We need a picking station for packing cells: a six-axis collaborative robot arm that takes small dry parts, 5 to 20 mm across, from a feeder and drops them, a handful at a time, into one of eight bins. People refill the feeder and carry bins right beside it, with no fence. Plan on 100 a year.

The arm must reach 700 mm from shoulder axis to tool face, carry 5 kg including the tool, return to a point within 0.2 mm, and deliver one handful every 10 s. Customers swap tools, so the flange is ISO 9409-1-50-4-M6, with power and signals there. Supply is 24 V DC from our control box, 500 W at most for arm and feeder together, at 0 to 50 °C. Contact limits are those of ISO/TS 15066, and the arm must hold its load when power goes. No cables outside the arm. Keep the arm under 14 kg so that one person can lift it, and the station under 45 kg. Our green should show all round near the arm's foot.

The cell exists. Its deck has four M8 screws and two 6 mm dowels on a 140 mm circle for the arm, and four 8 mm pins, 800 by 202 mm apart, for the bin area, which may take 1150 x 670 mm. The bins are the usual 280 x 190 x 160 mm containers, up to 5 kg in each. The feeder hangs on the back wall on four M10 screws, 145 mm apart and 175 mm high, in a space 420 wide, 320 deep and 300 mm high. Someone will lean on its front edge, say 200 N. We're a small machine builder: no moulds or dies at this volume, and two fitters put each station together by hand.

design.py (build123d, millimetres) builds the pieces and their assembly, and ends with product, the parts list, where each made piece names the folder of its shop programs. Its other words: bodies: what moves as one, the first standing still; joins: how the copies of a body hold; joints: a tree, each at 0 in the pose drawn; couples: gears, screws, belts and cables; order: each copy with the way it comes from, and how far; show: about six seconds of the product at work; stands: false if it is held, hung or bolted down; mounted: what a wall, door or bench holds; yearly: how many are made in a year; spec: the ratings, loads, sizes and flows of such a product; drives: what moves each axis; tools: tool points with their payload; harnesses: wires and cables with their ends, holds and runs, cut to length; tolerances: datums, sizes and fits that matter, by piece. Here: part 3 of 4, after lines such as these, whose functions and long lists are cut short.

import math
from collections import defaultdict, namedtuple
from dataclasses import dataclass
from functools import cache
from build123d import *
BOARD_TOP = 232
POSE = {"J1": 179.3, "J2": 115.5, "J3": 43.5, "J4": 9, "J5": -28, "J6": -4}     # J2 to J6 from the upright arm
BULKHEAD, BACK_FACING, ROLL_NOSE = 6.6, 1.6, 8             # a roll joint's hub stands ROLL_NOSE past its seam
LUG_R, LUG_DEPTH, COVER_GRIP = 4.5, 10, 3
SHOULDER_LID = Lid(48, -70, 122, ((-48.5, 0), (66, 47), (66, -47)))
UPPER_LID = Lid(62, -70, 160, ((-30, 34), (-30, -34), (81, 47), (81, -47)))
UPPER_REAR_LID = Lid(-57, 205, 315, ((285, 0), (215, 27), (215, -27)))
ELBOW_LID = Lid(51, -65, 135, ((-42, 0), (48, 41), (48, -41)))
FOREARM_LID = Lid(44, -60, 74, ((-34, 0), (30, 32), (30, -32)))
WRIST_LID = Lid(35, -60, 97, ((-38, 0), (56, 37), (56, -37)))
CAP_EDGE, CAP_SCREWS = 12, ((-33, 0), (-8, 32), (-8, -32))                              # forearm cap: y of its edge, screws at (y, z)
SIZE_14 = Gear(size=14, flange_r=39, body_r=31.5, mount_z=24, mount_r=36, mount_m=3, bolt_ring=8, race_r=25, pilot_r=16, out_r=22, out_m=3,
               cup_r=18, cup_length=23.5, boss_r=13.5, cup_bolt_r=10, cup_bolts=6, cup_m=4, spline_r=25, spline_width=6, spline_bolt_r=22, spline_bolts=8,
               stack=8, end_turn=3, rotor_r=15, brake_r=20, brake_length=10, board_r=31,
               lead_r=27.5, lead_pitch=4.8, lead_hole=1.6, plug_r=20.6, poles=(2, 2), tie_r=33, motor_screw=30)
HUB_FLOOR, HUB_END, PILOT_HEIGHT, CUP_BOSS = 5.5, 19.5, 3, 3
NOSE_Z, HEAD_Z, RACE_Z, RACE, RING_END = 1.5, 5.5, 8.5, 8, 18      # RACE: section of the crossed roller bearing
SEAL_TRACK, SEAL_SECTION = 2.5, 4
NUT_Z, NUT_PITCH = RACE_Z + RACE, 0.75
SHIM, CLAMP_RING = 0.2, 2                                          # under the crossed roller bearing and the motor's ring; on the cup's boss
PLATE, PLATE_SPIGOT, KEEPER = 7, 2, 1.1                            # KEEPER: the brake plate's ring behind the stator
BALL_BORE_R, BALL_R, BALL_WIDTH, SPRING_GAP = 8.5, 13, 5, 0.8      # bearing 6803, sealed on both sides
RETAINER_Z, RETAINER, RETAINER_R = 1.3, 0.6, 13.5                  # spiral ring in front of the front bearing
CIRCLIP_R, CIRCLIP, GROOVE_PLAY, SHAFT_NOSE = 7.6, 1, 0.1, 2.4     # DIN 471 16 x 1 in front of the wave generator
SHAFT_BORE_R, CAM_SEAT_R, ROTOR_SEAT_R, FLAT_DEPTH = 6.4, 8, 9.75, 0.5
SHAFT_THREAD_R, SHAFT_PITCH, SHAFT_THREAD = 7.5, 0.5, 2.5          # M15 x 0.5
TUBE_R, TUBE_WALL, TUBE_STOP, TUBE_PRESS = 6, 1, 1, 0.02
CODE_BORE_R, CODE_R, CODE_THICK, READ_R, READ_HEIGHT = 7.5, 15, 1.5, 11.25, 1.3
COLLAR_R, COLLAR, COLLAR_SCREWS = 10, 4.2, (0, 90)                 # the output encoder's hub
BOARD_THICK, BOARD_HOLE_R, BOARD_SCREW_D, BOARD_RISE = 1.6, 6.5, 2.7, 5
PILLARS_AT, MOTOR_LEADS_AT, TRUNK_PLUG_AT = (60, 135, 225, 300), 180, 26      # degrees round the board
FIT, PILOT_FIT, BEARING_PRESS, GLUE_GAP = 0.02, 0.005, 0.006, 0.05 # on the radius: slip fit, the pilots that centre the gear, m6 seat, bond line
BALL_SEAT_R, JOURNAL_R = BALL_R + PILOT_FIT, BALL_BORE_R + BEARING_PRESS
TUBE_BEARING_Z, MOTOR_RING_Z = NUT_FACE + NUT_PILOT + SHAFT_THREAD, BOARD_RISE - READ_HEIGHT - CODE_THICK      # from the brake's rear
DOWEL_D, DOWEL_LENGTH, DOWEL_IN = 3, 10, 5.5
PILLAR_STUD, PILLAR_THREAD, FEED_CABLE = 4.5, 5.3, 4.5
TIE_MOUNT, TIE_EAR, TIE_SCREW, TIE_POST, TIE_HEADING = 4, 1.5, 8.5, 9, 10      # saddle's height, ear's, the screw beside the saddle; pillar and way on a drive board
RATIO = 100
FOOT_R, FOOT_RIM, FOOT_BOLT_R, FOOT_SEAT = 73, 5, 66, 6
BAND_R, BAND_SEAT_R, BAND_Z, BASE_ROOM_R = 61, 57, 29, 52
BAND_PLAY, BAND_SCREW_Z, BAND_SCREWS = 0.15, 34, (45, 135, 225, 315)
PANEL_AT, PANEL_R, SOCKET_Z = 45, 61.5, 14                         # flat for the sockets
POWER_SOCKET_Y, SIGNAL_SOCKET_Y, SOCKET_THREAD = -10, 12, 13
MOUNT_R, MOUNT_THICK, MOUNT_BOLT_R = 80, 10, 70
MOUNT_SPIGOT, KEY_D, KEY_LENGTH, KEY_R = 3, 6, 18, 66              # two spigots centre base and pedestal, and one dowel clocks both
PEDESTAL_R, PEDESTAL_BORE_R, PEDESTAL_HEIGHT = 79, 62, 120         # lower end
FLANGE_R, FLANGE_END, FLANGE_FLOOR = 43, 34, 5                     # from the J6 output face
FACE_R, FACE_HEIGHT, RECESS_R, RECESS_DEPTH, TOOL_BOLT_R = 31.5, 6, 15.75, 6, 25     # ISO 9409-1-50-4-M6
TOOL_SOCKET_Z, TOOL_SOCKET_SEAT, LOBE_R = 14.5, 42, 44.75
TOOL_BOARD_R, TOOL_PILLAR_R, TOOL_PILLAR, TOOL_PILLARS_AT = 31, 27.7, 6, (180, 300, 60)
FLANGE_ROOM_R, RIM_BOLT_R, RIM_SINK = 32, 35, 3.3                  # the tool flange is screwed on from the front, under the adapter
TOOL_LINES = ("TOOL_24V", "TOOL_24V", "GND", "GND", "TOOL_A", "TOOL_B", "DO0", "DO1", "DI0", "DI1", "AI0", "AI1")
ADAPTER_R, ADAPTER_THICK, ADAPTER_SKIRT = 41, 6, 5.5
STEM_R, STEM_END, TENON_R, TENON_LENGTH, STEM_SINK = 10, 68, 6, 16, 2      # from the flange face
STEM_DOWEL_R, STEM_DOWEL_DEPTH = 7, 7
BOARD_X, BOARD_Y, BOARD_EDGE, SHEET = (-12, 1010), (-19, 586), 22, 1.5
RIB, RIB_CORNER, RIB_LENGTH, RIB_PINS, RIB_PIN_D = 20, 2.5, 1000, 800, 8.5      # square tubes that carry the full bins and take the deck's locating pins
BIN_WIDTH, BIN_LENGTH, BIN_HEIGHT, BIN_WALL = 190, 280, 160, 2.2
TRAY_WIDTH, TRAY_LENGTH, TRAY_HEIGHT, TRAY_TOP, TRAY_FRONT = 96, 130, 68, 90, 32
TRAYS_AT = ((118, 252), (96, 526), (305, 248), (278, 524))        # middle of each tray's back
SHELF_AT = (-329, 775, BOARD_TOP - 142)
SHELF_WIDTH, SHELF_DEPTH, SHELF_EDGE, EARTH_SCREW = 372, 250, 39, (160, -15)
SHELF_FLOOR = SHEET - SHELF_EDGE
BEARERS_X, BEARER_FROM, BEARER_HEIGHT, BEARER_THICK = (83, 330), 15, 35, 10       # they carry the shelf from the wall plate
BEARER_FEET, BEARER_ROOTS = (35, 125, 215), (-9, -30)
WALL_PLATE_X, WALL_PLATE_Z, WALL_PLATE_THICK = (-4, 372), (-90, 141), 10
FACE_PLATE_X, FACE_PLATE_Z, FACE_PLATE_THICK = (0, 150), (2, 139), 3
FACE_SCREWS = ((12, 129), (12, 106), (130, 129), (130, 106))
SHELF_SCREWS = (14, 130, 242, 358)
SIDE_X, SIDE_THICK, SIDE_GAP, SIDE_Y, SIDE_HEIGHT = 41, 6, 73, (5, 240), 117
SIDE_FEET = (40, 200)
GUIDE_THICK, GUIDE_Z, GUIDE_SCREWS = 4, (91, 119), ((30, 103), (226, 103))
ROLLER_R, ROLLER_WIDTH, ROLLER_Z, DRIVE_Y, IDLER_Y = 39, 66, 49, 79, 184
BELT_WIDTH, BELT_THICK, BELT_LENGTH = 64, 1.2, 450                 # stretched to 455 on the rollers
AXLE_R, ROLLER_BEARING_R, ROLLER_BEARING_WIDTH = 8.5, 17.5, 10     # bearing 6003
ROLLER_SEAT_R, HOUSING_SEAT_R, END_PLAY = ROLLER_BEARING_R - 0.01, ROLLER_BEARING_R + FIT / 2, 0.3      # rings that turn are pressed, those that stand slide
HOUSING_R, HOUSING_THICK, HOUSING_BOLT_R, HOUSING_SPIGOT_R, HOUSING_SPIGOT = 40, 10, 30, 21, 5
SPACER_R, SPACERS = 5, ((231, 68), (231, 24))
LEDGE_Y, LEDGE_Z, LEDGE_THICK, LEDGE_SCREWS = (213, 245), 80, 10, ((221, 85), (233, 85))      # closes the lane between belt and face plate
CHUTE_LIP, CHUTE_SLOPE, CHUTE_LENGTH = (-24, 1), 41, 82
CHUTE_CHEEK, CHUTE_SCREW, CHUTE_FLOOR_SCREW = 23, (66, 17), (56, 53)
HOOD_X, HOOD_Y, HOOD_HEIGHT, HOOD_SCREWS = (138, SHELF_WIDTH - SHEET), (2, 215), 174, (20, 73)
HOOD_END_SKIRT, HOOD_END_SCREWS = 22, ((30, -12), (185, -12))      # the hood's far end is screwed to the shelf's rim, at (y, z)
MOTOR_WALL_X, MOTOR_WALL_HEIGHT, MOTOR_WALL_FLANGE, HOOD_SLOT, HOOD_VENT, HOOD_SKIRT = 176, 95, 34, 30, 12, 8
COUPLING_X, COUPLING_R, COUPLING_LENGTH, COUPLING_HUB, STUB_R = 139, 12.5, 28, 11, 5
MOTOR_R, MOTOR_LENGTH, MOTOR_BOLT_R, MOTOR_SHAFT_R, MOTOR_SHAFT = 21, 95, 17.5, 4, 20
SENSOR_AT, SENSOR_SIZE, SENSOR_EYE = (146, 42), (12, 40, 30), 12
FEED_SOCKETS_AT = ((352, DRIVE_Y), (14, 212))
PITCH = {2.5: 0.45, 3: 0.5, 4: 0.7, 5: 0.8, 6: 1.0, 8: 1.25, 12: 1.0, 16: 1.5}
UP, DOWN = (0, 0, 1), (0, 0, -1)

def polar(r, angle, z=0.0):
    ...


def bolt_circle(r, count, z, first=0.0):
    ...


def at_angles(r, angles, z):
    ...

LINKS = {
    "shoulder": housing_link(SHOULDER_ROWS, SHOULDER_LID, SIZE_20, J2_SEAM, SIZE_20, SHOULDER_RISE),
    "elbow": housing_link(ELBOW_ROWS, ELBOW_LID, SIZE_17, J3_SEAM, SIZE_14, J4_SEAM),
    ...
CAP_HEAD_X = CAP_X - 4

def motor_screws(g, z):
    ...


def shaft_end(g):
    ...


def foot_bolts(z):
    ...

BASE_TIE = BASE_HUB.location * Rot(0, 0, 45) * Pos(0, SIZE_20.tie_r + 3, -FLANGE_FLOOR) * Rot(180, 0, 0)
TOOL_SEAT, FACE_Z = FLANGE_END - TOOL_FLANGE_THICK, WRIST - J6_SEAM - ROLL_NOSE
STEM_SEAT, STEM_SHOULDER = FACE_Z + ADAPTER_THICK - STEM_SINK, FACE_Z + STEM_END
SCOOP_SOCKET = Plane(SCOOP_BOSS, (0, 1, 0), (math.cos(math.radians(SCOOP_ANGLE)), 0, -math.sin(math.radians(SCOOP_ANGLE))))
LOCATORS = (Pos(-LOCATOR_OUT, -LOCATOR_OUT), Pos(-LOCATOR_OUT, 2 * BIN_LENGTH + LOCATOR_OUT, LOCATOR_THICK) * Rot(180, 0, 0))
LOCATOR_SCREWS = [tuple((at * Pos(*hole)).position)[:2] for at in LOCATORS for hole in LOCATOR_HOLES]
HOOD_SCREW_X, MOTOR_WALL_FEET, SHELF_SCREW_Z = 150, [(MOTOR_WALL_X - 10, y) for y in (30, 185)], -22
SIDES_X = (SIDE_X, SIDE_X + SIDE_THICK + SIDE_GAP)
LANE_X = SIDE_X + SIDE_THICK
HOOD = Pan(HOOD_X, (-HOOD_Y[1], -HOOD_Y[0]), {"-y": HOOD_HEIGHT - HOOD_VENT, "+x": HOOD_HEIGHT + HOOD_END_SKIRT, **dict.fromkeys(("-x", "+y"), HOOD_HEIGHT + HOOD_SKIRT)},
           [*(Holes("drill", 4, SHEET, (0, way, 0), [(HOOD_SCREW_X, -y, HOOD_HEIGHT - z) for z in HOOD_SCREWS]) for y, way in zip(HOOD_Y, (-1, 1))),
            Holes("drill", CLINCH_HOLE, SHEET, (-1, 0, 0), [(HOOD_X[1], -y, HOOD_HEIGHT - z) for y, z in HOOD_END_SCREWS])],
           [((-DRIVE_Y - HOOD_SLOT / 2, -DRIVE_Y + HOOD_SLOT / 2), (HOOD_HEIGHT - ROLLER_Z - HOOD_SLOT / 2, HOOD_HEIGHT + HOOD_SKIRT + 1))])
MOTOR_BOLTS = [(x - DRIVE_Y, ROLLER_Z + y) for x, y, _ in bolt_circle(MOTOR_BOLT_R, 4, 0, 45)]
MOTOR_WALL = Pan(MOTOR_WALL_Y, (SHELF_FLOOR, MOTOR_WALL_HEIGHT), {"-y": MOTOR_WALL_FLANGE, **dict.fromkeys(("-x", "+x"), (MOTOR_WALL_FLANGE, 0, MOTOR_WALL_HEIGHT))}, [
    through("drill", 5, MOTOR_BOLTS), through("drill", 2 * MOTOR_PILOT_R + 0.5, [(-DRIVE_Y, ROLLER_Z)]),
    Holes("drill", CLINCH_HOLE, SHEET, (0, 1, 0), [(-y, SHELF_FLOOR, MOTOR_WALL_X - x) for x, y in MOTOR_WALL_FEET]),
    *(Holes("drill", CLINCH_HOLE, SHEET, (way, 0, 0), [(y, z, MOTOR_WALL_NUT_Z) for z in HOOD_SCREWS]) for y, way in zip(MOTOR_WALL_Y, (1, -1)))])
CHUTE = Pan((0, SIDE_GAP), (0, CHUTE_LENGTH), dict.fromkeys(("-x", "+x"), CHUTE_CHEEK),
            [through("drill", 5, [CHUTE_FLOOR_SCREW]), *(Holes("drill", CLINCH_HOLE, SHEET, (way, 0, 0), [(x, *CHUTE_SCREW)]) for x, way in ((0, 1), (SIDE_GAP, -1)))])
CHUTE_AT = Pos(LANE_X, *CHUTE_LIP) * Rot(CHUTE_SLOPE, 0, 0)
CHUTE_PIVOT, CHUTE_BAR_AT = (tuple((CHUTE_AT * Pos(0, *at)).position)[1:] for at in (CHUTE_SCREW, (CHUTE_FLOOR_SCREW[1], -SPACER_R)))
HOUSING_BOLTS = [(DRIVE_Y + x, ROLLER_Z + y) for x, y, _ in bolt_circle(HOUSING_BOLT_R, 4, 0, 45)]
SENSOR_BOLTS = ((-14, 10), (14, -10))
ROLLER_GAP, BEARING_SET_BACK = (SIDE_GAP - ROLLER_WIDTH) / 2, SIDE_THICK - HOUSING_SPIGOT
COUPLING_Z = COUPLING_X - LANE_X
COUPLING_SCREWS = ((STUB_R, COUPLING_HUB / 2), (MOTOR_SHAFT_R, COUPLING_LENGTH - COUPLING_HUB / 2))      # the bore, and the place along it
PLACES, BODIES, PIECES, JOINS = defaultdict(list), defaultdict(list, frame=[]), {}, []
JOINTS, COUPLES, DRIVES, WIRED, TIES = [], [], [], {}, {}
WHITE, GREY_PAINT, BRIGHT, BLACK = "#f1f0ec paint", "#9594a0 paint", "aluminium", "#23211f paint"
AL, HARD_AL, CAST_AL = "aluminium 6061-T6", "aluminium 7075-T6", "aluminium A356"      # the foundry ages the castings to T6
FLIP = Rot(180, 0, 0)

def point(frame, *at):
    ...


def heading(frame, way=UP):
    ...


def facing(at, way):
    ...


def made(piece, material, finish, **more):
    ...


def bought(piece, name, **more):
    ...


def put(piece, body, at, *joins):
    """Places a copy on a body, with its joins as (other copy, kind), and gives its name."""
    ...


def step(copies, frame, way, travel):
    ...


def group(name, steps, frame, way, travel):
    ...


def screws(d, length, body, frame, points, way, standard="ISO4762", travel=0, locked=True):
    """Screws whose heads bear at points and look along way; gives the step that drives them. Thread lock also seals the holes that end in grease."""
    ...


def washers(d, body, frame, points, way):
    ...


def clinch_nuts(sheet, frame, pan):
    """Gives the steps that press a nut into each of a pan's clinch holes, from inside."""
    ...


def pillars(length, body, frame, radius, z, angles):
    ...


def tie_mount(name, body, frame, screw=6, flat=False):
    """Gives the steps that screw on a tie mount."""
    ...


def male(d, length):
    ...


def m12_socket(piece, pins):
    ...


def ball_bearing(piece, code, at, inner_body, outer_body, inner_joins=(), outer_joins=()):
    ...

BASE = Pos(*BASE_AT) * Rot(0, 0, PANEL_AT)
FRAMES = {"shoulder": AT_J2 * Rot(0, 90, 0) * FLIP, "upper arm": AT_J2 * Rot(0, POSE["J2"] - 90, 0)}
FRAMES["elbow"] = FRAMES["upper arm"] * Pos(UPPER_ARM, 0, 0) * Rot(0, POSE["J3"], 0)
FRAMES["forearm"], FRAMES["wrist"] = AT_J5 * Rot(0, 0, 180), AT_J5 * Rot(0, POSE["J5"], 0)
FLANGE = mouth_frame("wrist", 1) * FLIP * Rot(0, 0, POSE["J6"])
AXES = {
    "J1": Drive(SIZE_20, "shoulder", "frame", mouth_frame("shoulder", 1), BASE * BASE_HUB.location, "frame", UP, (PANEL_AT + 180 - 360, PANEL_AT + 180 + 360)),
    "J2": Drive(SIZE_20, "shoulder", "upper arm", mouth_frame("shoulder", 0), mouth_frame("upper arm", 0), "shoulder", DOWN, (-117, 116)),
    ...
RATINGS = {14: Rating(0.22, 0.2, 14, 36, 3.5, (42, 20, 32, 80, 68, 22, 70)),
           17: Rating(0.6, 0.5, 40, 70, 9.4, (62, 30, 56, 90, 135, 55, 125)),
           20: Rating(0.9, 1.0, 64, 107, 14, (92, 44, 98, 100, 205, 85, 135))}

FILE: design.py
def cartridge(joint):
    """Places the pieces of one joint cartridge and gives the steps that build it; notes in WIRED the copies that wires go to."""
    g, fixed, out, case, hub, parent, way, limits = AXES[joint]
    n, fast, rate = g.size, f"{joint} rotor", RATINGS[g.size]
    ring_g, cup_g, cam_g, bearing_g, stator_g, rotor_g, brake_g = rate.grams
    steel = dict(material="steel", finish="steel")
    gear_name = f"strain wave reducer, cup component set, size {n}, ratio {RATIO}"
    motor_name = f"frameless brushless servo motor {2 * g.spline_r} x {g.stack + 2 * g.end_turn:g}, 24 V, {rate.motor} N m at {rate.amps} A, 3000 rpm"
    brake_name = f"spring-applied holding brake 24 V 4 W, {rate.brake} N m"
    roller_name = f"crossed roller bearing RA{2 * g.race_r}08, {2 * g.race_r} x {2 * (g.race_r + RACE)} x {RACE}"
    along = lambda z, frame=case: frame * Pos(0, 0, z)

    # The gear, with the output bearing and the cable tube.
    gear_case = put(made(f"Gear housing {n}", HARD_AL, BRIGHT), fixed, case)
    spline = put(bought(f"Circular spline {n}", gear_name, **steel, grams=ring_g), fixed, case)
    nut_thread = {"male": True, "d": 2 * g.race_r, "pitch": NUT_PITCH, "from": [0, 0, NUT_Z], "to": [0, 0, HUB_END]}
    output = put(made(f"Output hub {n}", HARD_AL, BRIGHT, threads=[nut_thread]), out, hub)
    ring = put(made(f"Bearing ring {n}", AL, BRIGHT), fixed, case)
    rollers = [put(bought(f"Output bearing inner {n}", roller_name, **steel, grams=0.45 * bearing_g), out, along(RACE_Z, hub)),
               put(bought(f"Output bearing outer {n}", roller_name, **steel, grams=0.55 * bearing_g), fixed, along(RACE_Z))]      # clamped by the nut, and between shim and spigot
    shim = put(made(f"Bearing shim {n}", "stainless steel 304", "steel"), fixed, along(RACE_Z - SHIM))
    nut = put(made(f"Bearing nut {n}", HARD_AL, BRIGHT, threads=[{**nut_thread, "male": False}]), out, hub)      # set with thread lock
    cup = put(bought(f"Flexspline {n}", gear_name, **steel, grams=cup_g), out, hub)
    clamp = put(made(f"Clamp ring {n}", "stainless steel 304", "steel"), out, along(HUB_FLOOR + CUP_BOSS, hub))
    tube = put(made(f"Cable tube {n}", "stainless steel 304", "steel"), out, hub, (output, "press"))
    pin = bought("Dowel 3x10", f"ISO2338 {DOWEL_D}x{DOWEL_LENGTH}")
    dowels = [put(pin, out, hub * Pos(g.out_r, 0, DOWEL_IN - DOWEL_LENGTH), (output, "press")), put(pin, fixed, case * Pos(g.mount_r, 0, g.mount_z - DOWEL_IN), (gear_case, "press"))]
    track = 2 * (g.race_r + SEAL_TRACK)
    seal = put(bought(f"Lip seal {n}", f"shaft seal {track:g} x {track + 2 * SEAL_SECTION:g} x 5", material="rubber NBR", finish="black rubber", grams=6), fixed, case, (ring, "press"))

    # The motor. Its front bearing lies between lip and retaining ring, and takes the gear's thrust both ways.
    housing = put(made(f"Cartridge housing {n}", AL, BRIGHT), fixed, case)
    stator = put(bought(f"Stator {n}", motor_name, material="electrical steel and copper", finish="copper", grams=stator_g), fixed, case, (housing, "press"))
    fine = lambda male, z: [{"male": male, "d": 2 * SHAFT_THREAD_R, "pitch": SHAFT_PITCH, "from": [0, 0, z - SHAFT_THREAD], "to": [0, 0, z]}]
    shaft = put(made(f"Rotor shaft {n}", HARD_AL, BRIGHT, threads=fine(True, shaft_end(g))), fast, case)
    magnets = put(bought(f"Magnet rotor {n}", motor_name, material="steel", finish="blackened steel", grams=rotor_g), fast, case, (shaft, "glue"))
    front = ball_bearing("Rotor bearing", "6803", along(g.front_bearing_z), fast, fixed, [(shaft, "press")])
    sprung = dict(material="spring steel", finish="blackened steel")
    retainer = put(bought("Retaining ring", "spiral retaining ring for a bore of 26, light series, one turn", **sprung, grams=0.6, flexible=True), fixed, along(g.gear_end + RETAINER_Z))
    plate = put(made(f"Brake plate {n}", AL, BRIGHT), fixed, case)
    rear = ball_bearing("Rotor bearing", "6803", along(g.plate_z), fast, fixed, [(shaft, "press")])
    spring = put(bought("Wave spring", "bearing preload wave washer 21.6 x 25, free height 1.6", **sprung, grams=0.4), fixed, along(g.plate_z + BALL_WIDTH))
    cam = put(bought(f"Wave generator {n}", gear_name, **steel, grams=cam_g), fast, case, (shaft, "press"))
    circlip = put(bought("Circlip", "circlip for a shaft of 16, DIN 471", **sprung, grams=0.7, flexible=True), fast, along(g.spline_z - CIRCLIP))

    # Brake, encoders and board. The motor's ring lies under the board and the output's over it, each with its own chip.
    brake = put(bought(f"Brake {n}", brake_name, material="steel", finish="blackened steel", grams=brake_g), fixed, case)
    disc = put(bought(f"Brake disc {n}", brake_name, **steel, grams=8), fast, case)      # only its hub is clamped
    code = dict(name="absolute magnetic encoder ring 15 x 30 x 1.5, axial, nonius tracks of 32 and 31 pole pairs, poles 1.28 wide, for the iC-MU",
                material="ferrite on steel", finish="dark grey plastic", grams=5)
    motor_hub = put(made("Motor encoder hub", HARD_AL, BRIGHT, threads=fine(False, TUBE_BEARING_Z)), fast, along(g.brake_end))      # set with thread lock
    ring_shim = put(made("Encoder shim", "stainless steel 304", "steel"), fast, along(g.brake_end + MOTOR_RING_Z - SHIM), (motor_hub, "glue"))
    motor_ring = put(bought("Motor encoder ring", **code), fast, along(g.brake_end + MOTOR_RING_Z), (motor_hub, "glue"), (ring_shim, "glue"))
    steady = dict(name="sealed ball bearing 6701-2RS, 12 x 18 x 4", **steel, grams=1.5)
    tube_bearing = [put(bought("Tube bearing inner", **steady), out, along(g.brake_end + TUBE_BEARING_Z)),
                    put(bought("Tube bearing outer", **steady), fast, along(g.brake_end + TUBE_BEARING_Z), (motor_hub, "press"))]
    collar_frame = along(g.ring_z) * Rot(0, 0, 90)
    collar = put(made("Output encoder hub", HARD_AL, BRIGHT), out, collar_frame)
    output_ring = put(bought("Output encoder ring", **code), out, collar_frame, (collar, "glue"))
    set_screws = [step(put(bought("Set screw M2.5x4, thread lock", "ISO4026 M2.5x4"), out, collar_frame * facing(polar(TUBE_R - FIT / 2 + 4, a, CODE_THICK + COLLAR / 2), polar(1, a))),
                       collar_frame, polar(1, a), 10) for a in COLLAR_SCREWS]
    guard = bought("Cable guard", "edge grommet for a bore of 10", material="rubber NBR", finish="black rubber", grams=0.2)
    guards = [put(guard, out, at, (tube, "press")) for at in (along(g.tube_end, hub), along(-PILOT_HEIGHT, hub) * FLIP)]
    board = put(made({20: "Large", 17: "Elbow", 14: "Small"}[n] + " drive board", "FR4", "green plastic"), fixed, along(g.board_z))
    board_top = g.board_z + BOARD_THICK
    pads = []
    if g is not SIZE_14:      # squeezed to 5, it leads the bridge's heat into the brake
        pad = bought("Thermal pad", "thermal pad, soft gap filler 6 W/m K, 6 thick, die-cut, adhesive on one side", material="silicone", finish="grey rubber", grams=4)
        pads = [step(put(pad, fixed, along(g.brake_end), (brake, "glue")), case, UP, 15)]

    # Ring and cup are meshed first; the wave generator goes in last, on its motor, while the shaft is still free to be turned.
    steps = [
        {"put": [gear_case]}, step(dowels[1], case, UP, 20),
        step(spline, case, DOWN, 25), screws(3, 10 if g is SIZE_14 else 12, fixed, case, bolt_circle(g.spline_bolt_r, g.spline_bolts, g.spline_z), DOWN),
        *group(f"{joint} output", [
            {"put": [output]}, step(dowels[0], hub, DOWN, 12), step(rollers, hub, UP, 15), step(nut, hub, UP, 8), step(cup, hub, UP, 20), step(clamp, hub, UP, 30),
            screws(g.cup_m, 12, out, hub, bolt_circle(g.cup_bolt_r, g.cup_bolts, HUB_FLOOR + CUP_BOSS + CLAMP_RING), UP, travel=40), step(tube, hub, UP, 45)], case, DOWN, 100),
        step(shim, case, DOWN, 20), step(ring, case, DOWN, 25), screws(3, 18, fixed, case, bolt_circle(g.mount_r, 2, HEAD_Z, 90), DOWN), step(seal, case, DOWN, 15),
        *group(f"{joint} motor", [
            {"put": [housing]}, step(stator, case, UP, 30), *group(f"{joint} rotor", [{"put": [shaft]}, step(magnets, case, DOWN, 40), step(rear, case, UP, 30)], case, UP, 50),
            step(spring, case, UP, 25), step(plate, case, UP, 30), screws(2.5, 10, fixed, case, bolt_circle(g.plate_bolt_r, 3, g.brake_z, 30), UP),
            step(front, case, DOWN, 25), step(retainer, case, DOWN, 20), step(cam, case, DOWN, 15), step(circlip, case, DOWN, 8)], case, UP, 85),
        screws(3, g.motor_screw, fixed, case, motor_screws(g, g.brake_z), UP),
        step([brake, disc], case, UP, 40), screws(2.5, 12, fixed, case, bolt_circle(g.brake_bolt_r, 3, g.brake_z + 7, 30), UP),
        *group(f"{joint} motor encoder", [{"put": [motor_hub]}, step(tube_bearing, case, UP, 10)], case, UP, 30),
        pillars(g.brake_length + BOARD_RISE, fixed, case, g.pillar_r, g.brake_z, PILLARS_AT), step(ring_shim, case, UP, 20), step(motor_ring, case, UP, 20), *pads, step(board, case, UP, 25),
        screws(2.5, 6, fixed, case, at_angles(g.pillar_r, PILLARS_AT[1:], board_top), UP), pillars(TIE_POST, fixed, case, g.pillar_r, board_top, PILLARS_AT[:1]),
        *group(f"{joint} output encoder", [{"put": [collar]}, step(output_ring, case, DOWN, 8)], case, UP, 15), *set_screws,
        step(guards[0], case, UP, 8), step(guards[1], case, DOWN, 8),
        *tie_mount(f"{joint} board", fixed, case * Pos(polar(g.pillar_r, PILLARS_AT[0], board_top + TIE_POST)) * Rot(0, 0, TIE_HEADING) * Pos(0, -TIE_SCREW), flat=True)]

    child, axis = out if parent == fixed else fixed, heading(case, way)
    JOINTS.append({"name": joint, "type": "hinge", "on": parent, "moves": child, "at": point(case, 0, 0, RACE_Z + RACE / 2), "axis": axis, "range": [round(v - POSE[joint], 1) for v in limits]})
    JOINTS.append({"name": fast, "type": "hinge", "on": fixed, "moves": fast, "at": point(case, 0, 0, g.stack_z), "axis": axis})
    COUPLES.append({"follows": fast, "drive": joint, "ratio": -RATIO if parent == fixed else RATIO, "between": [cam, cup], "unit": True})
    DRIVES.append({"joint": joint, "by": [stator, magnets], "rated": rate.rated, "peak": rate.peak, "speed": 180, "brake": True})
    WIRED[joint] = dict(board=board, stator=stator, brake=brake)
    return steps


def housing_unit(link, piece, joints):
    """A cast housing with its two cartridges."""
    steps = [{"put": [put(made(piece, CAST_AL, WHITE), link, FRAMES[link])]}]
    for joint in joints:
        g, case = AXES[joint].gear, AXES[joint].case
        steps += [*group(joint, cartridge(joint), case, DOWN, 110),
                  screws(g.mount_m, 25 if g is SIZE_14 else 30, link, case, bolt_circle(g.mount_r, 8, HEAD_Z, 22.5), DOWN)]
    return steps

def hub_screws(joint):
    g, hub, body = AXES[joint].gear, AXES[joint].hub, AXES[joint].hub_body
    heads, length = bolt_circle(g.out_r, 8, BACK_FACING - BULKHEAD, 22.5), 12 if g is SIZE_14 else 14
    if joint != "J4":
        return [screws(g.out_m, length, body, hub, heads, DOWN)]
    # The two under the forearm's neck go in through the cap's opening, and take a ball-ended driver.
    way_out = [heading(hub, (0, 0, -length - 1)), heading(hub, (-20, 0, 0))]
    return [screws(g.out_m, length, body, hub, heads[1:-1], DOWN), {"put": screws(g.out_m, length, body, hub, heads[::7], DOWN)["put"], "path": way_out}]


def hub_tie_mount(joint):
    return tie_mount(f"{joint} hub", AXES[joint].hub_body, AXES[joint].hub * Pos(AXES[joint].gear.tie_r, 0, -BULKHEAD) * FLIP)


def cover(piece, link, lid):
    side = math.copysign(1, lid.y)
    return [step(put(made(piece, "PA12", WHITE), link, FRAMES[link]), FRAMES[link], (0, side, 0), 16),
            screws(2.5, 8, link, FRAMES[link], [(x, lid.y + side * COVER_GRIP, z) for x, z in lid.screws], (0, side, 0))]


def build_arm():
    mount = BASE * Pos(0, 0, -MOUNT_THICK)
    shoulder = housing_unit("shoulder", "Shoulder housing", ("J1", "J2"))
    foot = put(made("Base", AL, WHITE), "frame", BASE)
    power = bought("Power socket", "M12 power panel socket, L-coded, 16 A a contact, thread M16x1.5", material="brass", finish="chrome", grams=22, threads=male(16, SOCKET_THREAD))
    signal = m12_socket("Signal socket", 4)
    sockets = [put(piece, "frame", BASE * facing((PANEL_R, y, SOCKET_Z), (1, 0, 0))) for piece, y in ((power, POWER_SOCKET_Y), (signal, SIGNAL_SOCKET_Y))]
    green_band = put(made("Base band", "ABS", "#6f8f68 plastic"), "frame", BASE)
    band_screws = [step(put(bought("Set screw M3x4", "ISO4026 M3x4", finish="blackened steel"), "frame", BASE * facing(polar(BAND_R - BAND_PLAY, a, BAND_SCREW_Z), polar(1, a))),
                        BASE, polar(1, a), 10) for a in BAND_SCREWS]
    shoulder += [*group("base", [{"put": [foot]}, step(green_band, BASE, UP, 15), *band_screws, step(sockets, BASE, (1, 0, 0), 25)], BASE, DOWN, 20), *hub_screws("J1"),
                 *tie_mount("J1 hub", "frame", BASE * BASE_TIE)]
    plate = put(made("Mount plate", AL, "#8a847c paint"), "frame", mount)
    key = put(bought("Dowel 6x18", f"ISO2338 {KEY_D}x{KEY_LENGTH}"), "frame", mount * Pos(0, KEY_R, (MOUNT_THICK - KEY_LENGTH) / 2), (plate, "press"))
    steps = [step(put(made("Pedestal", AL, BLACK), "frame", mount * Pos(0, 0, -PEDESTAL_HEIGHT)), BASE, UP, 20),
             *group("mount", [{"put": [plate]}, step(key, BASE, UP, 20)], BASE, UP, 20), screws(6, 16, "frame", mount, bolt_circle(MOUNT_BOLT_R, 5, MOUNT_THICK - 6.5), UP),
             *group("shoulder unit", shoulder, BASE, UP, 40)]
    for x, y, z in foot_bolts(FOOT_SEAT):
        steps += [washers(5, "frame", BASE, [(x, y, z)], UP), screws(5, 16, "frame", BASE, [(x, y, z + 1)], UP)]

    upper = put(made("Upper arm", CAST_AL, WHITE), "upper arm", FRAMES["upper arm"])
    steps += [step(upper, AXES["J2"].hub, DOWN, 40), *hub_screws("J2"),
              *group("elbow unit", housing_unit("elbow", "Elbow housing", ("J3", "J4")), AXES["J3"].hub, UP, 40), *hub_screws("J3"),
              *hub_tie_mount("J2"), *hub_tie_mount("J3")]
    fore = put(made("Forearm", CAST_AL, WHITE), "forearm", FRAMES["forearm"])
    steps += [step(fore, AXES["J4"].hub, DOWN, 20), *hub_screws("J4"), *hub_tie_mount("J5"),      # the trunk is led up the neck before the cap goes on
              step(put(made("Forearm cap", "PA12", WHITE), "forearm", FRAMES["forearm"]), FRAMES["forearm"], (-1, 0, 0), 14),
              screws(2.5, 10, "forearm", FRAMES["forearm"], [(CAP_HEAD_X, y, z) for y, z in CAP_SCREWS], (-1, 0, 0)),
              *group("wrist unit", housing_unit("wrist", "Wrist housing", ("J5", "J6")), AXES["J5"].hub, UP, 35), *hub_screws("J5")]

    tool_socket = bought("Tool socket", "round panel socket, 12 pins, thread M12x1, with leads", material="PA6", finish="black plastic", grams=6, threads=male(12, 7))
    board_z = FLANGE_FLOOR + TOOL_PILLAR
    tool_plate = put(made("Tool flange", AL, BRIGHT), "flange", FLANGE)
    sleeve = put(made("Flange body", AL, BRIGHT), "flange", FLANGE)
    steps += [step(sleeve, FLANGE, UP, 20), step(put("Dowel 3x10", "flange", FLANGE * Pos(-RIM_BOLT_R, 0, TOOL_SEAT - DOWEL_IN), (sleeve, "press")), FLANGE, UP, 20),
              *hub_screws("J6"), pillars(TOOL_PILLAR, "flange", FLANGE, TOOL_PILLAR_R, FLANGE_FLOOR, TOOL_PILLARS_AT),
              step(put(made("Tool board", "FR4", "green plastic"), "flange", FLANGE * Pos(0, 0, board_z)), FLANGE, UP, 30),
              screws(2.5, 6, "flange", FLANGE, at_angles(TOOL_PILLAR_R, TOOL_PILLARS_AT[1:], board_z + BOARD_THICK), UP, travel=30),
              *tie_mount("J6 hub", "flange", FLANGE * Pos(TIE_SCREW - TOOL_PILLAR_R, 0, board_z + BOARD_THICK) * Rot(0, 0, 90), screw=8),
              step(put(tool_socket, "flange", FLANGE * facing((TOOL_SOCKET_SEAT, 0, TOOL_SOCKET_Z), (1, 0, 0))), FLANGE, (1, 0, 0), 15), step(tool_plate, FLANGE, UP, 15),
              screws(3, 12, "flange", FLANGE, bolt_circle(RIM_BOLT_R, 8, FLANGE_END - RIM_SINK, 22.5), UP)]

    steps += [*cover("Shoulder cover", "shoulder", SHOULDER_LID), *cover("Upper arm cover", "upper arm", UPPER_LID), *cover("Upper arm rear cover", "upper arm", UPPER_REAR_LID),
              *cover("Elbow cover", "elbow", ELBOW_LID), *cover("Forearm cover", "forearm", FOREARM_LID), *cover("Wrist cover", "wrist", WRIST_LID)]

    stem = put(made("Tool stem", AL, BRIGHT), "flange", FLANGE)
    pin_at = FLANGE * facing((-9, 0, STEM_SHOULDER + TENON_LENGTH / 2), (1, 0, 0))
    dowel = put("Dowel 3x10", "flange", FLANGE * Pos(STEM_DOWEL_R, 0, STEM_SEAT + STEM_DOWEL_DEPTH - 0.5 - DOWEL_LENGTH), (stem, "press"))
    tool = [{"put": [stem]}, step(dowel, FLANGE, DOWN, 12), step(put(made("Tool adapter", AL, BRIGHT), "flange", FLANGE), FLANGE, DOWN, 10), screws(6, 16, "flange", FLANGE, [(0, 0, FACE_Z)], DOWN, "ISO7380"),
            step(put(made("Scoop", "PA12", "black plastic"), "flange", SCOOP), FLANGE, UP, 20),
            step(put(bought("Spring pin", "spring pin ISO 8752 3 x 18", material="spring steel", finish="blackened steel", grams=0.6), "flange", pin_at, (stem, "press")), FLANGE, (1, 0, 0), 25)]
    return steps + [step(put(bought("Dowel 6x10", "ISO2338 6x10"), "flange", FLANGE * Pos(TOOL_BOLT_R, 0, FACE_Z - 5.5), (tool_plate, "press")), FLANGE, UP, 10),
                    *group("tool", tool[:4], FLANGE, UP, 12),
                    screws(6, 14, "flange", FLANGE, bolt_circle(TOOL_BOLT_R, 4, FACE_Z + ADAPTER_THICK - 0.08, 45), UP, "ISO10642"), *tool[4:]]


SCOOP = FLANGE * Pos(0, 0, STEM_SHOULDER) * SCOOP_SOCKET.location.inverse()
DISPENSER = Pos(*SHELF_AT)


def build_dispenser():
    across = lambda x: DISPENSER * Plane.YZ.offset(x).location                      # x along the belt, y up, z to the right
    upright = lambda y: DISPENSER * Plane.XZ.offset(-y).location                    # x to the right, y up, z to the front
    on = lambda points, z=0: [(x, y, z) for x, y in points]
    left, lane, right, outer, motor_face = (across(x) for x in (SIDE_X, LANE_X, SIDES_X[1], SIDES_X[1] + SIDE_THICK, MOTOR_WALL_X))
    drive_axis, idler_axis = Pos(DRIVE_Y, ROLLER_Z), Pos(IDLER_Y, ROLLER_Z)

    roller = put(made("Drive roller", AL, BRIGHT), "drive roller", lane * drive_axis)
    idler, axle = put(made("Idler roller", AL, BRIGHT), "idler", lane * idler_axis), put(made("Idler axle", AL, BRIGHT), "frame", lane * idler_axis)
    housings = [put(made("Bearing housing", AL, "#3a332c paint"), "frame", at) for at in (outer * drive_axis, left * drive_axis * FLIP)]
    drive_bearings = [ball_bearing("Roller bearing", "6003", at * Pos(0, 0, -HOUSING_SPIGOT), "drive roller", "frame", [(roller, "press")]) for at in PLACES["Bearing housing"]]
    idler_bearings = [ball_bearing("Roller bearing", "6003", lane * idler_axis * Pos(0, 0, z), "frame", "idler", outer_joins=[(idler, "press")])
                      for z in (ROLLER_GAP, SIDE_GAP - ROLLER_GAP - ROLLER_BEARING_WIDTH)]
    guides = [put(made("Guide", AL, BRIGHT), "frame", lane * Pos(0, 0, z)) for z in (SIDE_GAP - GUIDE_THICK, 0)]
    belt = put(bought("Belt", f"endless elastic flat conveyor belt {BELT_WIDTH} x {BELT_LENGTH}", material="TPU", finish="#1f6ea6 plastic", grams=42), "frame", lane * Pos(0, 0, (SIDE_GAP - BELT_WIDTH) / 2))
    sensor = put(bought("Feed sensor", "inductive sensor 24 V, 3 mm on all metals, with cable", material="PBT", finish="#2a44a8 plastic", grams=35), "frame", left * Pos(*SENSOR_AT))
    chute = put(made("Chute", "steel DC01", "#ded9bd paint"), "frame", DISPENSER * CHUTE_AT)
    bars = [*(put(made("Spacer", AL, BRIGHT), "frame", lane * Pos(*at)) for at in SPACERS), put(made("Chute bar", AL, BRIGHT), "frame", lane * Pos(*CHUTE_BAR_AT) * Rot(0, 0, CHUTE_SLOPE)),
            put(made("Belt ledge", AL, BRIGHT), "frame", DISPENSER * Pos(LANE_X, 0, LEDGE_Z))]

    def side_screws(k, face, way):
        out = way[2]
        return [screws(4, 14, "frame", face, on([*SPACERS, CHUTE_BAR_AT, *LEDGE_SCREWS]), way), screws(4, 10, "frame", face, on(GUIDE_SCREWS), way), screws(3, 10, "frame", face, on([CHUTE_PIVOT]), way),
                washers(5, "frame", face, [(IDLER_Y, ROLLER_Z, 0)], way), screws(5, 16, "frame", face, [(IDLER_Y, ROLLER_Z, out)], way),
                step(housings[k], face, way, 35), screws(4, 10, "frame", face, on(HOUSING_BOLTS, out * (HOUSING_THICK - 5.5)), way)]

    conveyor = [{"put": [put(made("Right side plate", AL, BLACK), "frame", right)]}, step(bars, lane, DOWN, 10),
                *group("drive roller", [{"put": [roller]}, step(drive_bearings[0], lane, UP, 30), step(drive_bearings[1], lane, DOWN, 20)], lane, DOWN, 30),
                *group("idler", [{"put": [idler]}, step(idler_bearings[0], lane, DOWN, 20), step(axle, lane, UP, 75), step(idler_bearings[1], lane, UP, 20)], lane, DOWN, 10),
                step(belt, lane, DOWN, 90), step(guides[0], lane, (0, 1, 0), 30), *group("chute", [{"put": [chute]}, *clinch_nuts(chute, DISPENSER * CHUTE_AT, CHUTE)], lane, DOWN, 80),
                screws(4, 10, "frame", DISPENSER * CHUTE_AT, [(*CHUTE_FLOOR_SCREW, SHEET)], UP, "ISO7380"),
                *side_screws(0, outer, UP), step(put(made("Left side plate", AL, BLACK), "frame", left), lane, DOWN, 25), step(guides[1], lane, (0, 1, 0), 30), *side_screws(1, left, DOWN),
                step(sensor, lane, DOWN, 15), screws(3, 18, "frame", left * Pos(*SENSOR_AT), on(SENSOR_BOLTS, -SENSOR_SIZE[0]), DOWN)]

    motor_name = "DC planetary gear motor 42 mm, 24 V 15 W, 60 rpm, 1.5 N m, with encoder and suppression"
    threads = [{"male": False, "d": 4, "pitch": PITCH[4], "from": [x, y, 0], "to": [x, y, 8]} for x, y, _ in bolt_circle(MOTOR_BOLT_R, 4, 0, 45)]
    motor = put(bought("Feed motor", motor_name, material="steel", finish="steel", grams=480, threads=threads), "frame", motor_face * drive_axis)
    motor_shaft = put(bought("Feed motor shaft", motor_name, material="steel", finish="steel", grams=14), "drive roller", motor_face * drive_axis)
    wall_frame, coupling_frame = motor_face * Rot(0, 180, 0), lane * drive_axis * Pos(0, 0, COUPLING_Z)
    motor_wall = put(made("Motor wall", "steel DC01", GREY_PAINT), "frame", wall_frame)
    motor_unit = [{"put": [motor_wall]}, *clinch_nuts(motor_wall, wall_frame, MOTOR_WALL), step([motor, motor_shaft], lane, UP, 25),
                  screws(4, 8, "frame", wall_frame, on(MOTOR_BOLTS, SHEET), UP, "ISO7380")]
    threads = [{"male": False, "d": 4, "pitch": PITCH[4], "from": [0, COUPLING_R, z], "to": [0, bore, z]} for bore, z in COUPLING_SCREWS]
    coupling = put(bought("Feed coupling", "Oldham coupling 25 x 28, bores 10 and 8, 4 N m, takes 1.5 mm of offset", material="aluminium", finish=BRIGHT, grams=28, threads=threads), "drive roller", coupling_frame)
    set_screws = [put(bought("Set screw, thread lock", "ISO4026 M4x8"), "drive roller", coupling_frame * facing((0, bore - FLAT_DEPTH + 8, z), (0, 1, 0))) for bore, z in COUPLING_SCREWS]
    earth, wall, wall_back = (EARTH_SCREW[0], 0, EARTH_SCREW[1]), upright(SHELF_DEPTH), upright(SHELF_DEPTH + WALL_PLATE_THICK)
    shelf_screws = [(x, SHELF_SCREW_Z) for x in SHELF_SCREWS]
    hood_frame = DISPENSER * Pos(0, 0, HOOD_HEIGHT) * FLIP
    hood = put(made("Hood", "steel DC01", GREY_PAINT), "frame", hood_frame)
    steps = [{"put": [put(made("Wall plate", AL, GREY_PAINT), "frame", wall_back)]},
             step(put(made("Shelf", "steel DC01", GREY_PAINT), "frame", DISPENSER * Pos(0, 0, -SHELF_EDGE)), DISPENSER, (0, -1, 0), 10),
             washers(8, "frame", wall, on(shelf_screws, SHEET), UP), screws(8, 12, "frame", wall, on(shelf_screws, SHEET + 1.6), UP, "ISO7380"),
             step([put(made("Shelf bearer", AL, BRIGHT), "frame", across(x - BEARER_THICK / 2)) for x in BEARERS_X], DISPENSER, UP, 45),
             screws(5, 20, "frame", wall_back, [(x, z, 0.2) for x in BEARERS_X for z in BEARER_ROOTS], DOWN, "ISO10642"),
             screws(5, 10, "frame", DISPENSER, [(x, y, -SHELF_EDGE) for x in BEARERS_X for y in BEARER_FEET], DOWN),
             step(put(made("Face plate", AL, BLACK), "frame", wall), DISPENSER, (0, -1, 0), 10),
             washers(8, "frame", wall, on(FACE_SCREWS, FACE_PLATE_THICK), UP), screws(8, 12, "frame", wall, on(FACE_SCREWS, FACE_PLATE_THICK + 1.6), UP, "ISO7380"),
             step([put(m12_socket(piece, pins), "frame", DISPENSER * Pos(x, y, -SHELF_EDGE) * FLIP) for piece, pins, (x, y) in zip(("Motor socket", "Signal socket"), (8, 4), FEED_SOCKETS_AT)], DISPENSER, DOWN, 15),
             step([put(bought("Socket nut", "ISO4035 M12x1", finish="blackened steel"), "frame", DISPENSER * Pos(x, y, SHELF_FLOOR) * Rot(0, 0, 30)) for x, y in FEED_SOCKETS_AT], DISPENSER, UP, 15),
             *group("conveyor", conveyor, DISPENSER, UP, 190),
             screws(3, 8, "frame", DISPENSER, [(x + SIDE_THICK / 2, y, -SHELF_EDGE) for x in SIDES_X for y in SIDE_FEET], DOWN, "ISO7380"),
             step(coupling, lane, UP, 15), *group("feed drive", motor_unit, lane, UP, 25), screws(3, 6, "frame", DISPENSER, on(MOTOR_WALL_FEET, -SHELF_EDGE), DOWN, "ISO7380"),
             screws(4, 10, "frame", DISPENSER, [earth], (0, -1, 0), travel=12, locked=False),      # bonds the dispenser to the cell
             step(put(bought("Lock nut M4", "ISO10511 M4"), "frame", DISPENSER * Pos(0, SHEET, 0) * facing(earth, (0, 1, 0))), DISPENSER, (0, 1, 0), 15),
             step(set_screws, DISPENSER, UP, 50),
             *group("hood", [{"put": [hood]}, *clinch_nuts(hood, hood_frame, HOOD)], DISPENSER, UP, 130),
             screws(3, 6, "frame", DISPENSER, [(SHELF_WIDTH, y, z) for y, z in HOOD_END_SCREWS], (1, 0, 0), "ISO7380", 10),
             *(screws(3, 6, "frame", DISPENSER, [(HOOD_SCREW_X, y, z) for z in HOOD_SCREWS], (0, way, 0), "ISO7380", 10) for y, way in zip(HOOD_Y, (-1, 1)))]
    JOINTS.append({"name": "feed", "type": "hinge", "on": "frame", "moves": "drive roller", "at": point(lane * drive_axis, 0, 0, SIDE_GAP / 2), "axis": [1, 0, 0]})
    JOINTS.append({"name": "idler", "type": "hinge", "on": "frame", "moves": "idler", "at": point(lane * idler_axis, 0, 0, SIDE_GAP / 2), "axis": [1, 0, 0]})
    COUPLES.append({"follows": "idler", "drive": "feed", "between": [idler, roller], "belt": belt})
    DRIVES.append({"joint": "feed", "by": [motor, motor_shaft], "rated": 1.5, "peak": 4, "speed": 360})
    return steps


def build_bins():
    top = Pos(0, 0, BOARD_TOP)
    board = put(made("Board", "steel DC01", "#dfe1e4 paint"), "frame", top * FLIP)
    box = bought("Bin", f"stacking container {BIN_LENGTH} x {BIN_WIDTH} x {BIN_HEIGHT}", material="PP", finish="#85888a plastic", grams=400)
    tray = bought("Tray", f"open-front small-parts tray {TRAY_LENGTH} x {TRAY_WIDTH} x {TRAY_HEIGHT}", material="PP", finish="#0f55c4 plastic", grams=55)
    bins = [put(box, "frame", top * Pos((i + 0.5) * BIN_WIDTH, (j + 0.5) * BIN_LENGTH), (board, "rests")) for i in range(4) for j in range(2)]
    trays = [put(tray, "frame", top * Pos(x, y, BIN_WALL), (holder, "rests")) for (x, y), holder in zip(TRAYS_AT, bins)]
    ribs = [put(made("Board rib", "mild steel S235", "zinc steel"), "frame", top * Pos(sum(BOARD_X) / 2, BOARD_Y[0] + k * (BOARD_Y[1] - BOARD_Y[0]) / 3, -SHEET - RIB / 2), (board, "glue")) for k in (1, 2)]
    return [*group("board", [{"put": [board]}, step(ribs, top, DOWN, 30)], top, (0, -1, 0), 20), step([put(made("Corner locator", AL, BRIGHT), "frame", top * at) for at in LOCATORS], top, UP, 10),
            screws(3, 6, "frame", top, [(x, y, -SHEET) for x, y in LOCATOR_SCREWS], DOWN, "ISO7380"), step(bins, top, UP, 20), step(trays, top, UP, BIN_HEIGHT)]


ARM_STEPS = build_arm()
ORDER = [*build_dispenser(), *ARM_STEPS, *build_bins()]


# ================================================================ wiring
# Three rails of 24 V come from the control box, each with its own fuse there, and run from board to board. A trunk contact and its AWG20 wire bear 5 A.
#   +24V feeds only the bridges and their gate drivers: 6 A usual, 17 A at most, fuse 20 A, by the power socket, on four wires a pole as far as the elbow.
#     The elbow board's time-lag fuse of 8 A guards the two wires a pole that go on to J4, J5 and J6.
#   LOGIC_24V feeds controllers, encoders and tool: 1.8 A, fuse 3 A, by the signal socket, on AWG22. Each drive board makes 5 V and 3.3 V of it.
#   BRAKE_24V feeds the six brake coils: 1 A, fuse 1.6 A, by the signal socket, on AWG24.
# The stop button slows the arm, and then two contacts in the box cut +24V and BRAKE_24V: no bridge has power, and the brakes close whatever the motors
#   feed back or the controllers do. The box's braking shunt lies on the arm's side of its contactor. Its hold-to-run release button feeds BRAKE_24V alone,
#   so that a chosen joint can be moved by hand with the bridges dead.
# Each joint's motor is soldered to J3 of its own drive board (three-phase bridge), its brake hangs on plug J4 (low-side switch), and a chip on each face
#   of that board reads an encoder ring. The RS-485 pair runs with the rails from the base's signal socket, and ends on the tool board.
# A trunk crosses a joint as loose, fine-stranded wires, tied on both sides of it. It ends on plug J1; plug J2 links the two boards of one housing.
# The tool socket has 24 V behind a 1.5 A fuse, RS-485, two outputs, two inputs and two analogue inputs from J2 of the tool board.
# The feed motor (24 V, 0.9 A, with encoder) and the feed sensor end on two sockets under the shelf, for the control box.
HARNESSES = []
TRUNK_WIRES = {"+24V": "AWG20 red", "GND": "AWG20 black", "LOGIC_24V": "AWG22 orange", "BRAKE_24V": "AWG24 violet", "RS485_A": "AWG26 white", "RS485_B": "AWG26 blue"}
TOOL_TRUNK = ("LOGIC_24V", "GND", "RS485_A", "RS485_B")
LOGIC_AMPS, BRAKE_AMPS = 1.8, 0.17


def trunk_pins(poles):
    """The nets of a trunk plug from pin 1 on, with so many contacts for each pole of the bridges' rail."""
    return ("+24V",) * poles + ("RS485_A", "RS485_B") + ("GND",) * poles + ("BRAKE_24V", "LOGIC_24V")


def harness(name, after, ends, runs, holds=None, **conductors):
    HARNESSES.append({"name": name, "after": after, "ends": ends, "holds": holds or {}, "runs": runs, **conductors})


def way_through(frame, *points):
    return [point(frame, *p) for p in points]


def plug(joint, ref, **more):
    return {"board": WIRED[joint]["board"], "ref": ref, **more}


def trunk_plug(joint, ref, threaded=False):
    return plug(joint, ref, fitted_in_place=threaded, keyed="in and out are wired alike")


def leads(on, frame, at, out, row, pitch, by="lead"):
    return {"on": on, "by": by, "at": point(frame, *at), "out": heading(frame, out), "row": heading(frame, row), "pitch": pitch}


def tie(name, bundle):
    mount, frame = TIES[name]
    return {"tie": mount, "at": point(frame, 0, 0, bundle / 2), "along": heading(frame, (1, 0, 0))}


def trunk_wires(poles, drive_amps, brakes):
    amps = {"+24V": drive_amps / poles, "GND": (drive_amps + LOGIC_AMPS + brakes * BRAKE_AMPS) / poles, "LOGIC_24V": LOGIC_AMPS, "BRAKE_24V": brakes * BRAKE_AMPS}
    return [[net, f"a.{pin}", f"b.{pin}", TRUNK_WIRES[net] + " flex PTFE", round(amps.get(net, 0.06), 2)] for pin, net in enumerate(trunk_pins(poles), 1)]


def through_tube(joint):
    """From the output face through the hollow shaft, and over the encoder toward the board's tie."""
    g = AXES[joint].gear
    crest = g.tube_end + (8 if g is SIZE_14 else 11)
    return way_through(AXES[joint].case, (0, 0, -6), (0, 0, g.board_z / 2), (0, 0, g.tube_end), polar(4, 60, crest - 1), polar(g.pillar_r / 2 - 1, 60, crest))


def over_board(joint):
    """From the board's tie, in a loop over the rim, to plug J1."""
    g = AXES[joint].gear
    top, r = g.board_z + BOARD_THICK, g.board_r
    return way_through(AXES[joint].case, (r + 2, 13, top + 13), (r + 16, 0, top + 11), polar(r + 21, -15, top + 7), polar(r + 16, -TRUNK_PLUG_AT, top + 4))


def wire_cartridge(joint):
    g, case, parts = AXES[joint].gear, AXES[joint].case, WIRED[joint]
    (gauge, motor_lead, brake_lead), amps = (20, 24, 33) if g is SIZE_14 else (14, 29, 39), RATINGS[g.size].amps
    harness(f"{joint} motor", parts["board"], {"a": leads(parts["stator"], case, (2.5 - g.spline_r, 0, g.stator_end), UP, (0, -1, 0), 3), "b": plug(joint, "J3", out=heading(case, DOWN))}, [["a", motor_lead, "b"]],
            wires=[[f"PHASE_{phase}", f"a.{pin}", f"b.{pin}", f"AWG{gauge} {colour} PTFE", amps] for pin, (phase, colour) in enumerate(zip("UVW", ("yellow", "red", "black")), 1)])
    low = g.brake_end - 4
    harness(f"{joint} brake", parts["board"], {"a": leads(parts["brake"], case, polar(g.brake_r, 50, low), polar(1, 30), UP, 1), "b": plug(joint, "J4")},
            [["a", brake_lead, point(case, *polar(g.board_r - 3, 30, low + 2)), "b"]], wires=[["BRAKE_24V", "a.1", "b.1", "AWG26 red PTFE", BRAKE_AMPS], ["BRAKE", "a.2", "b.2", "AWG26 blue PTFE", BRAKE_AMPS]])


def link_boards(name, after, first, second, length, wires):
    """The short trunk between the two boards of a housing."""
    way = [point(AXES[joint].case, *polar(AXES[joint].gear.board_r + 16, TRUNK_PLUG_AT, AXES[joint].gear.board_z + 8)) for joint in (first, second)]
    harness(name, after, {"a": trunk_plug(first, "J2"), "b": trunk_plug(second, "J2")}, [["a", length, *way, "b"]], wires=wires)


def wire_arm():
    for joint in AXES:
        wire_cartridge(joint)
    thick, thin, finest = 5.2, 4, 2.5      # bundles of twelve, eight and four wires
    inlet = lambda socket, y: leads(socket, BASE, (PANEL_R - SOCKET_THREAD, y, SOCKET_Z), (-1, 0, 0), (0, 1, 0), 2, "solder")
    starts = ("power.1", "power.1", "power.4", "power.4", "bus.2", "bus.4", "power.2", "power.2", "power.3", "power.3", "bus.3", "bus.1")
    harness("Base trunk", TIES["J1 hub"][0], {"power": inlet("Power socket-1", POWER_SOCKET_Y), "bus": inlet("Signal socket-1", SIGNAL_SOCKET_Y), "b": trunk_plug("J1", "J1", True)},
            [["power", 125, *way_through(BASE, (32, -2, 14), (26, 30, 16), (0, 45, 20)), "base"], ["bus", 105, *way_through(BASE, (37, 18, 14), (26, 34, 17), (0, 46, 20)), "base"],
             ["base", 300, *way_through(BASE, (-44, 0, 16), (-28, -30, 10), (0, -28, 7), (0, -6, 12)), *through_tube("J1"), "board", 85, *over_board("J1"), "b"]],
            {"base": tie("J1 hub", thick), "board": tie("J1 board", thick)}, wires=[[net, start, *rest] for (net, _, *rest), start in zip(trunk_wires(4, 17, 6), starts)])
    link_boards("Shoulder trunk", "@J2", "J1", "J2", 80, trunk_wires(4, 17, 5))
    harness("Upper arm trunk", TIES["J3 hub"][0], {"a": trunk_plug("J2", "J1"), "b": trunk_plug("J3", "J1", True)},
            [["a", 85, *over_board("J2")[::-1], "J2 board", 205, *through_tube("J2")[::-1], *way_through(FRAMES["upper arm"], (5, 63, 0), (18, 66, 0)), "J2 hub"],
             {"via": ["J2 hub", 230, *way_through(FRAMES["upper arm"], (64, 57, 0), (84, 48, 0), (115, 35, 0), (135, -5, 0), (155, -42, 0), (182, -55, 0)), "J3 hub"], "cover": "braid"},
             ["J3 hub", 195, *way_through(FRAMES["upper arm"], (234, -61, 0), (246, -59, 0)), *through_tube("J3"), "J3 board", 85, *over_board("J3"), "b"]],
            {name: tie(name, thick) for name in ("J2 board", "J2 hub", "J3 hub", "J3 board")}, wires=trunk_wires(4, 15, 4))
    link_boards("Elbow trunk", "@J4", "J3", "J4", 60, [["WRIST_24V>+24V" if net == "+24V" else net, *rest] for net, *rest in trunk_wires(2, 7.5, 3)])
    harness("Forearm trunk", TIES["J5 hub"][0], {"a": trunk_plug("J4", "J1"), "b": {**trunk_plug("J5", "J1", True), "after": "@wrist unit"}},
            [["a", 80, *over_board("J4")[::-1], "J4 board", 205, *through_tube("J4")[::-1], *way_through(FRAMES["forearm"], (77, 5, 0), (71, 22, 0), (58, 43, 0)), "J5 hub", 165,
              *way_through(FRAMES["forearm"], (15, 53, 0), (4, 51, 0)), *through_tube("J5"), "J5 board", 80, *over_board("J5"), "b"]],
            {"J4 board": tie("J4 board", thin), "J5 hub": tie("J5 hub", thin), "J5 board": {**tie("J5 board", thin), "after": "@wrist unit"}}, wires=trunk_wires(2, 6, 2))
    link_boards("Wrist trunk", "@J6", "J5", "J6", 55, trunk_wires(2, 3, 1))
    harness("Flange trunk", TIES["J6 hub"][0], {"a": trunk_plug("J6", "J1"), "b": {"board": "Tool board-1", "ref": "J1", "fitted_in_place": True}},
            [["a", 80, *over_board("J6")[::-1], "J6 board", 175, *through_tube("J6")[::-1], *way_through(FLANGE, (0, 0, 14), (-2, -6, 24), (-10, -13, 22), (-18, -9, 19)), "J6 hub",
              28, point(FLANGE, -17, 14, 17), "b"]], {name: tie(name, finest) for name in ("J6 board", "J6 hub")},
            wires=[[net, f"a.{trunk_pins(2).index(net) + 1}", f"b.{pin}", TRUNK_WIRES[net].replace("20", "22") + " flex PTFE", LOGIC_AMPS if pin < 3 else 0.06] for pin, net in enumerate(TOOL_TRUNK, 1)])
    colours = ("brown", "blue", "white", "green", "pink", "yellow", "black", "grey", "red", "violet", "orange", "turquoise")
    harness("Tool socket leads", "Tool socket-1", {"a": leads("Tool socket-1", FLANGE, (TOOL_SOCKET_SEAT - 7, 0, TOOL_SOCKET_Z), (-1, 0, 0), (0, 1, 0), 0.8), "b": {"board": "Tool board-1", "ref": "J2"}},
            [["a", 38, *way_through(FLANGE, (27, 3, 17), (18, 7, 18)), "b"]],
            wires=[[net, f"a.{pin}", f"b.{pin}", f"AWG28 {colour} PTFE", 0.75 if pin < 5 else 0.1] for pin, (net, colour) in enumerate(zip(TOOL_LINES, colours), 1)])


def wire_dispenser():
    starts = (("Feed motor", "6x0.25 cable", 140, (MOTOR_WALL_X + MOTOR_LENGTH, DRIVE_Y, ROLLER_Z), (1, 0, 0), ("MOTOR+", "MOTOR-", "ENCODER_5V", "ENCODER_0V", "ENCODER_A", "ENCODER_B")),
              ("Feed sensor", "3x0.34 cable", 104, (SIDE_X - SENSOR_SIZE[0] / 2, SENSOR_AT[0] + SENSOR_SIZE[1] / 2, SENSOR_AT[1]), (0, 1, 0), ("SENSOR_24V", "SENSOR_0V", "SENSOR_OUT")))
    for (unit, kind, length, at, out, nets), socket, (x, y) in zip(starts, ("Motor socket-1", "Signal socket-2"), FEED_SOCKETS_AT):
        pins = "134" if unit == "Feed sensor" else "123456"      # a sensor's pins to IEC 60947-5-2
        cores = [[net, str(core), pin, colour, 0.9 if "MOTOR" in net else 0.05]
                 for core, (net, pin, colour) in enumerate(zip(nets, pins, ("brown", "blue", "black", "white", "grey", "pink")), 1)]
        harness(f"{unit} cable", "Set screw, thread lock-1", {"a": leads(f"{unit}-1", DISPENSER, at, out, UP, 1), "b": leads(socket, DISPENSER, (x, y, SOCKET_THREAD - SHELF_EDGE), UP, (1, 0, 0), 1.2, "solder")},
                [["a", length, point(DISPENSER, x - 12 * out[0], y - 12 * out[1], at[2] - 5), "b"]],
                cables=[{"kind": kind, "d": FEED_CABLE, "from": "a", "to": "b", "cores": cores}])


wire_arm()
wire_dispenser()


# ================================================================ fits
def seat(radius, z, size, **more):
    return {"at": [0, 0, z], "d": 2 * radius, "size": size, **more}


TOLERANCES = {"Tool flange": {"general": "ISO 2768-mK", "datums": [[FACE_R - 3, 8, FACE_Z], [RECESS_R, 0, FACE_Z - 3]], "features": [seat(RECESS_R, FACE_Z - 3, "H7")]}}
TOLERANCES["Drive roller"] = {"general": "ISO 2768-mK", "datums": [[ROLLER_R / 2, 0, ROLLER_GAP], [AXLE_R + BEARING_PRESS, 0, -SIDE_THICK]],
                              "features": [seat(AXLE_R + BEARING_PRESS, z, "js6") for z in (-SIDE_THICK, SIDE_GAP + SIDE_THICK)]}
TOLERANCES["Idler roller"] = {"general": "ISO 2768-mK", "datums": [[ROLLER_R - 3, 0, ROLLER_GAP], [ROLLER_SEAT_R, 0, ROLLER_GAP + 5]],
                              "features": [seat(ROLLER_SEAT_R, z, "JS6") for z in (ROLLER_GAP + 5, SIDE_GAP - ROLLER_GAP - 5)]}


def close_fits(piece, face, register, *features):
    TOLERANCES[piece] = {"general": "ISO 2768-fH", "datums": [list(face), list(register)], "features": list(features)}

def cartridge_fits(g):
    """Shafts are drawn at the middle of h6, and pressed seats at the middle of m6."""
    n, true, fine = g.size, dict(position=0.025), dict(ra=0.8)
    race, outer, nose, middle = g.race_r - PILOT_FIT, g.race_r + RACE, g.cup_r + 1, RACE_Z + RACE / 2
    close_fits(f"Output hub {n}", (g.race_r + 1, 0, RACE_Z), (race, 0, middle), seat(race, middle, "js6", **fine), seat(g.boss_r, HUB_FLOOR + 0.8, "H6", **true), seat(TUBE_R, 2, "H7", **true))
    close_fits(f"Bearing ring {n}", (g.mount_r, 0, RING_END), (outer, 0, middle), seat(outer, middle, "H6", **fine))
    close_fits(f"Gear housing {n}", polar(g.mount_r, 45, RING_END), (g.spline_r, 0, g.gear_end - 3), seat(g.spline_r, g.gear_end - 3, "H6"),
               seat(outer - PILOT_FIT, RING_END - 0.6, "js6", **true), seat(nose, g.gear_end + 3, "H6", **true), seat(g.body_r - FIT, g.mount_z + 4, "js7"))
    close_fits(f"Cartridge housing {n}", (g.plate_bolt_r, 0, g.split_z), (nose - PILOT_FIT, 0, g.gear_end + 3), seat(nose - PILOT_FIT, g.gear_end + 3, "js6"),
               seat(g.spline_r, g.stack_z + 4, "H6", **true), seat(BALL_SEAT_R, g.front_bearing_z + 2, "JS6", **true, **fine))
    close_fits(f"Brake plate {n}", (g.plate_bolt_r, 0, g.plate_z + PLATE_SPIGOT), (g.spline_r - PILOT_FIT, 0, g.plate_z),
               seat(g.spline_r - PILOT_FIT, g.plate_z, "js6"), seat(BALL_SEAT_R, g.plate_z + 2, "H6", **true, **fine))
    close_fits(f"Rotor shaft {n}", (ROTOR_SEAT_R - 0.8, 0, g.front_bearing_z + BALL_WIDTH), (JOURNAL_R, 0, g.front_bearing_z + 2),
               *(seat(JOURNAL_R, z + 2, "js6", **fine) for z in (g.front_bearing_z, g.plate_z)), seat(CAM_SEAT_R + BEARING_PRESS, g.gear_end - 3, "js6", **true))


def link_fits(piece, name):
    """The second mouth is set from the first; what is left is taken out when the arm is calibrated."""
    faces, bores = [], []
    for m in LINKS[name].mouths:
        g = m.gear
        faces.append(point(m.plane.location, *(polar(g.mount_r, 45, g.mount_z) if m.holds else polar(g.out_r, 45))))
        bores.append(point(m.plane.location, *((g.body_r, 0, g.mount_z + 4) if m.holds else (g.pilot_r, 0, -2))))
    TOLERANCES[piece] = {"general": "ISO 2768-mK", "datums": [faces[0], bores[0]],
                         "features": [{"at": bores[0], "size": "H7"}, {"at": bores[1], "size": "H7", "position": 0.1}, {"at": faces[1], "place": 0.05}]}
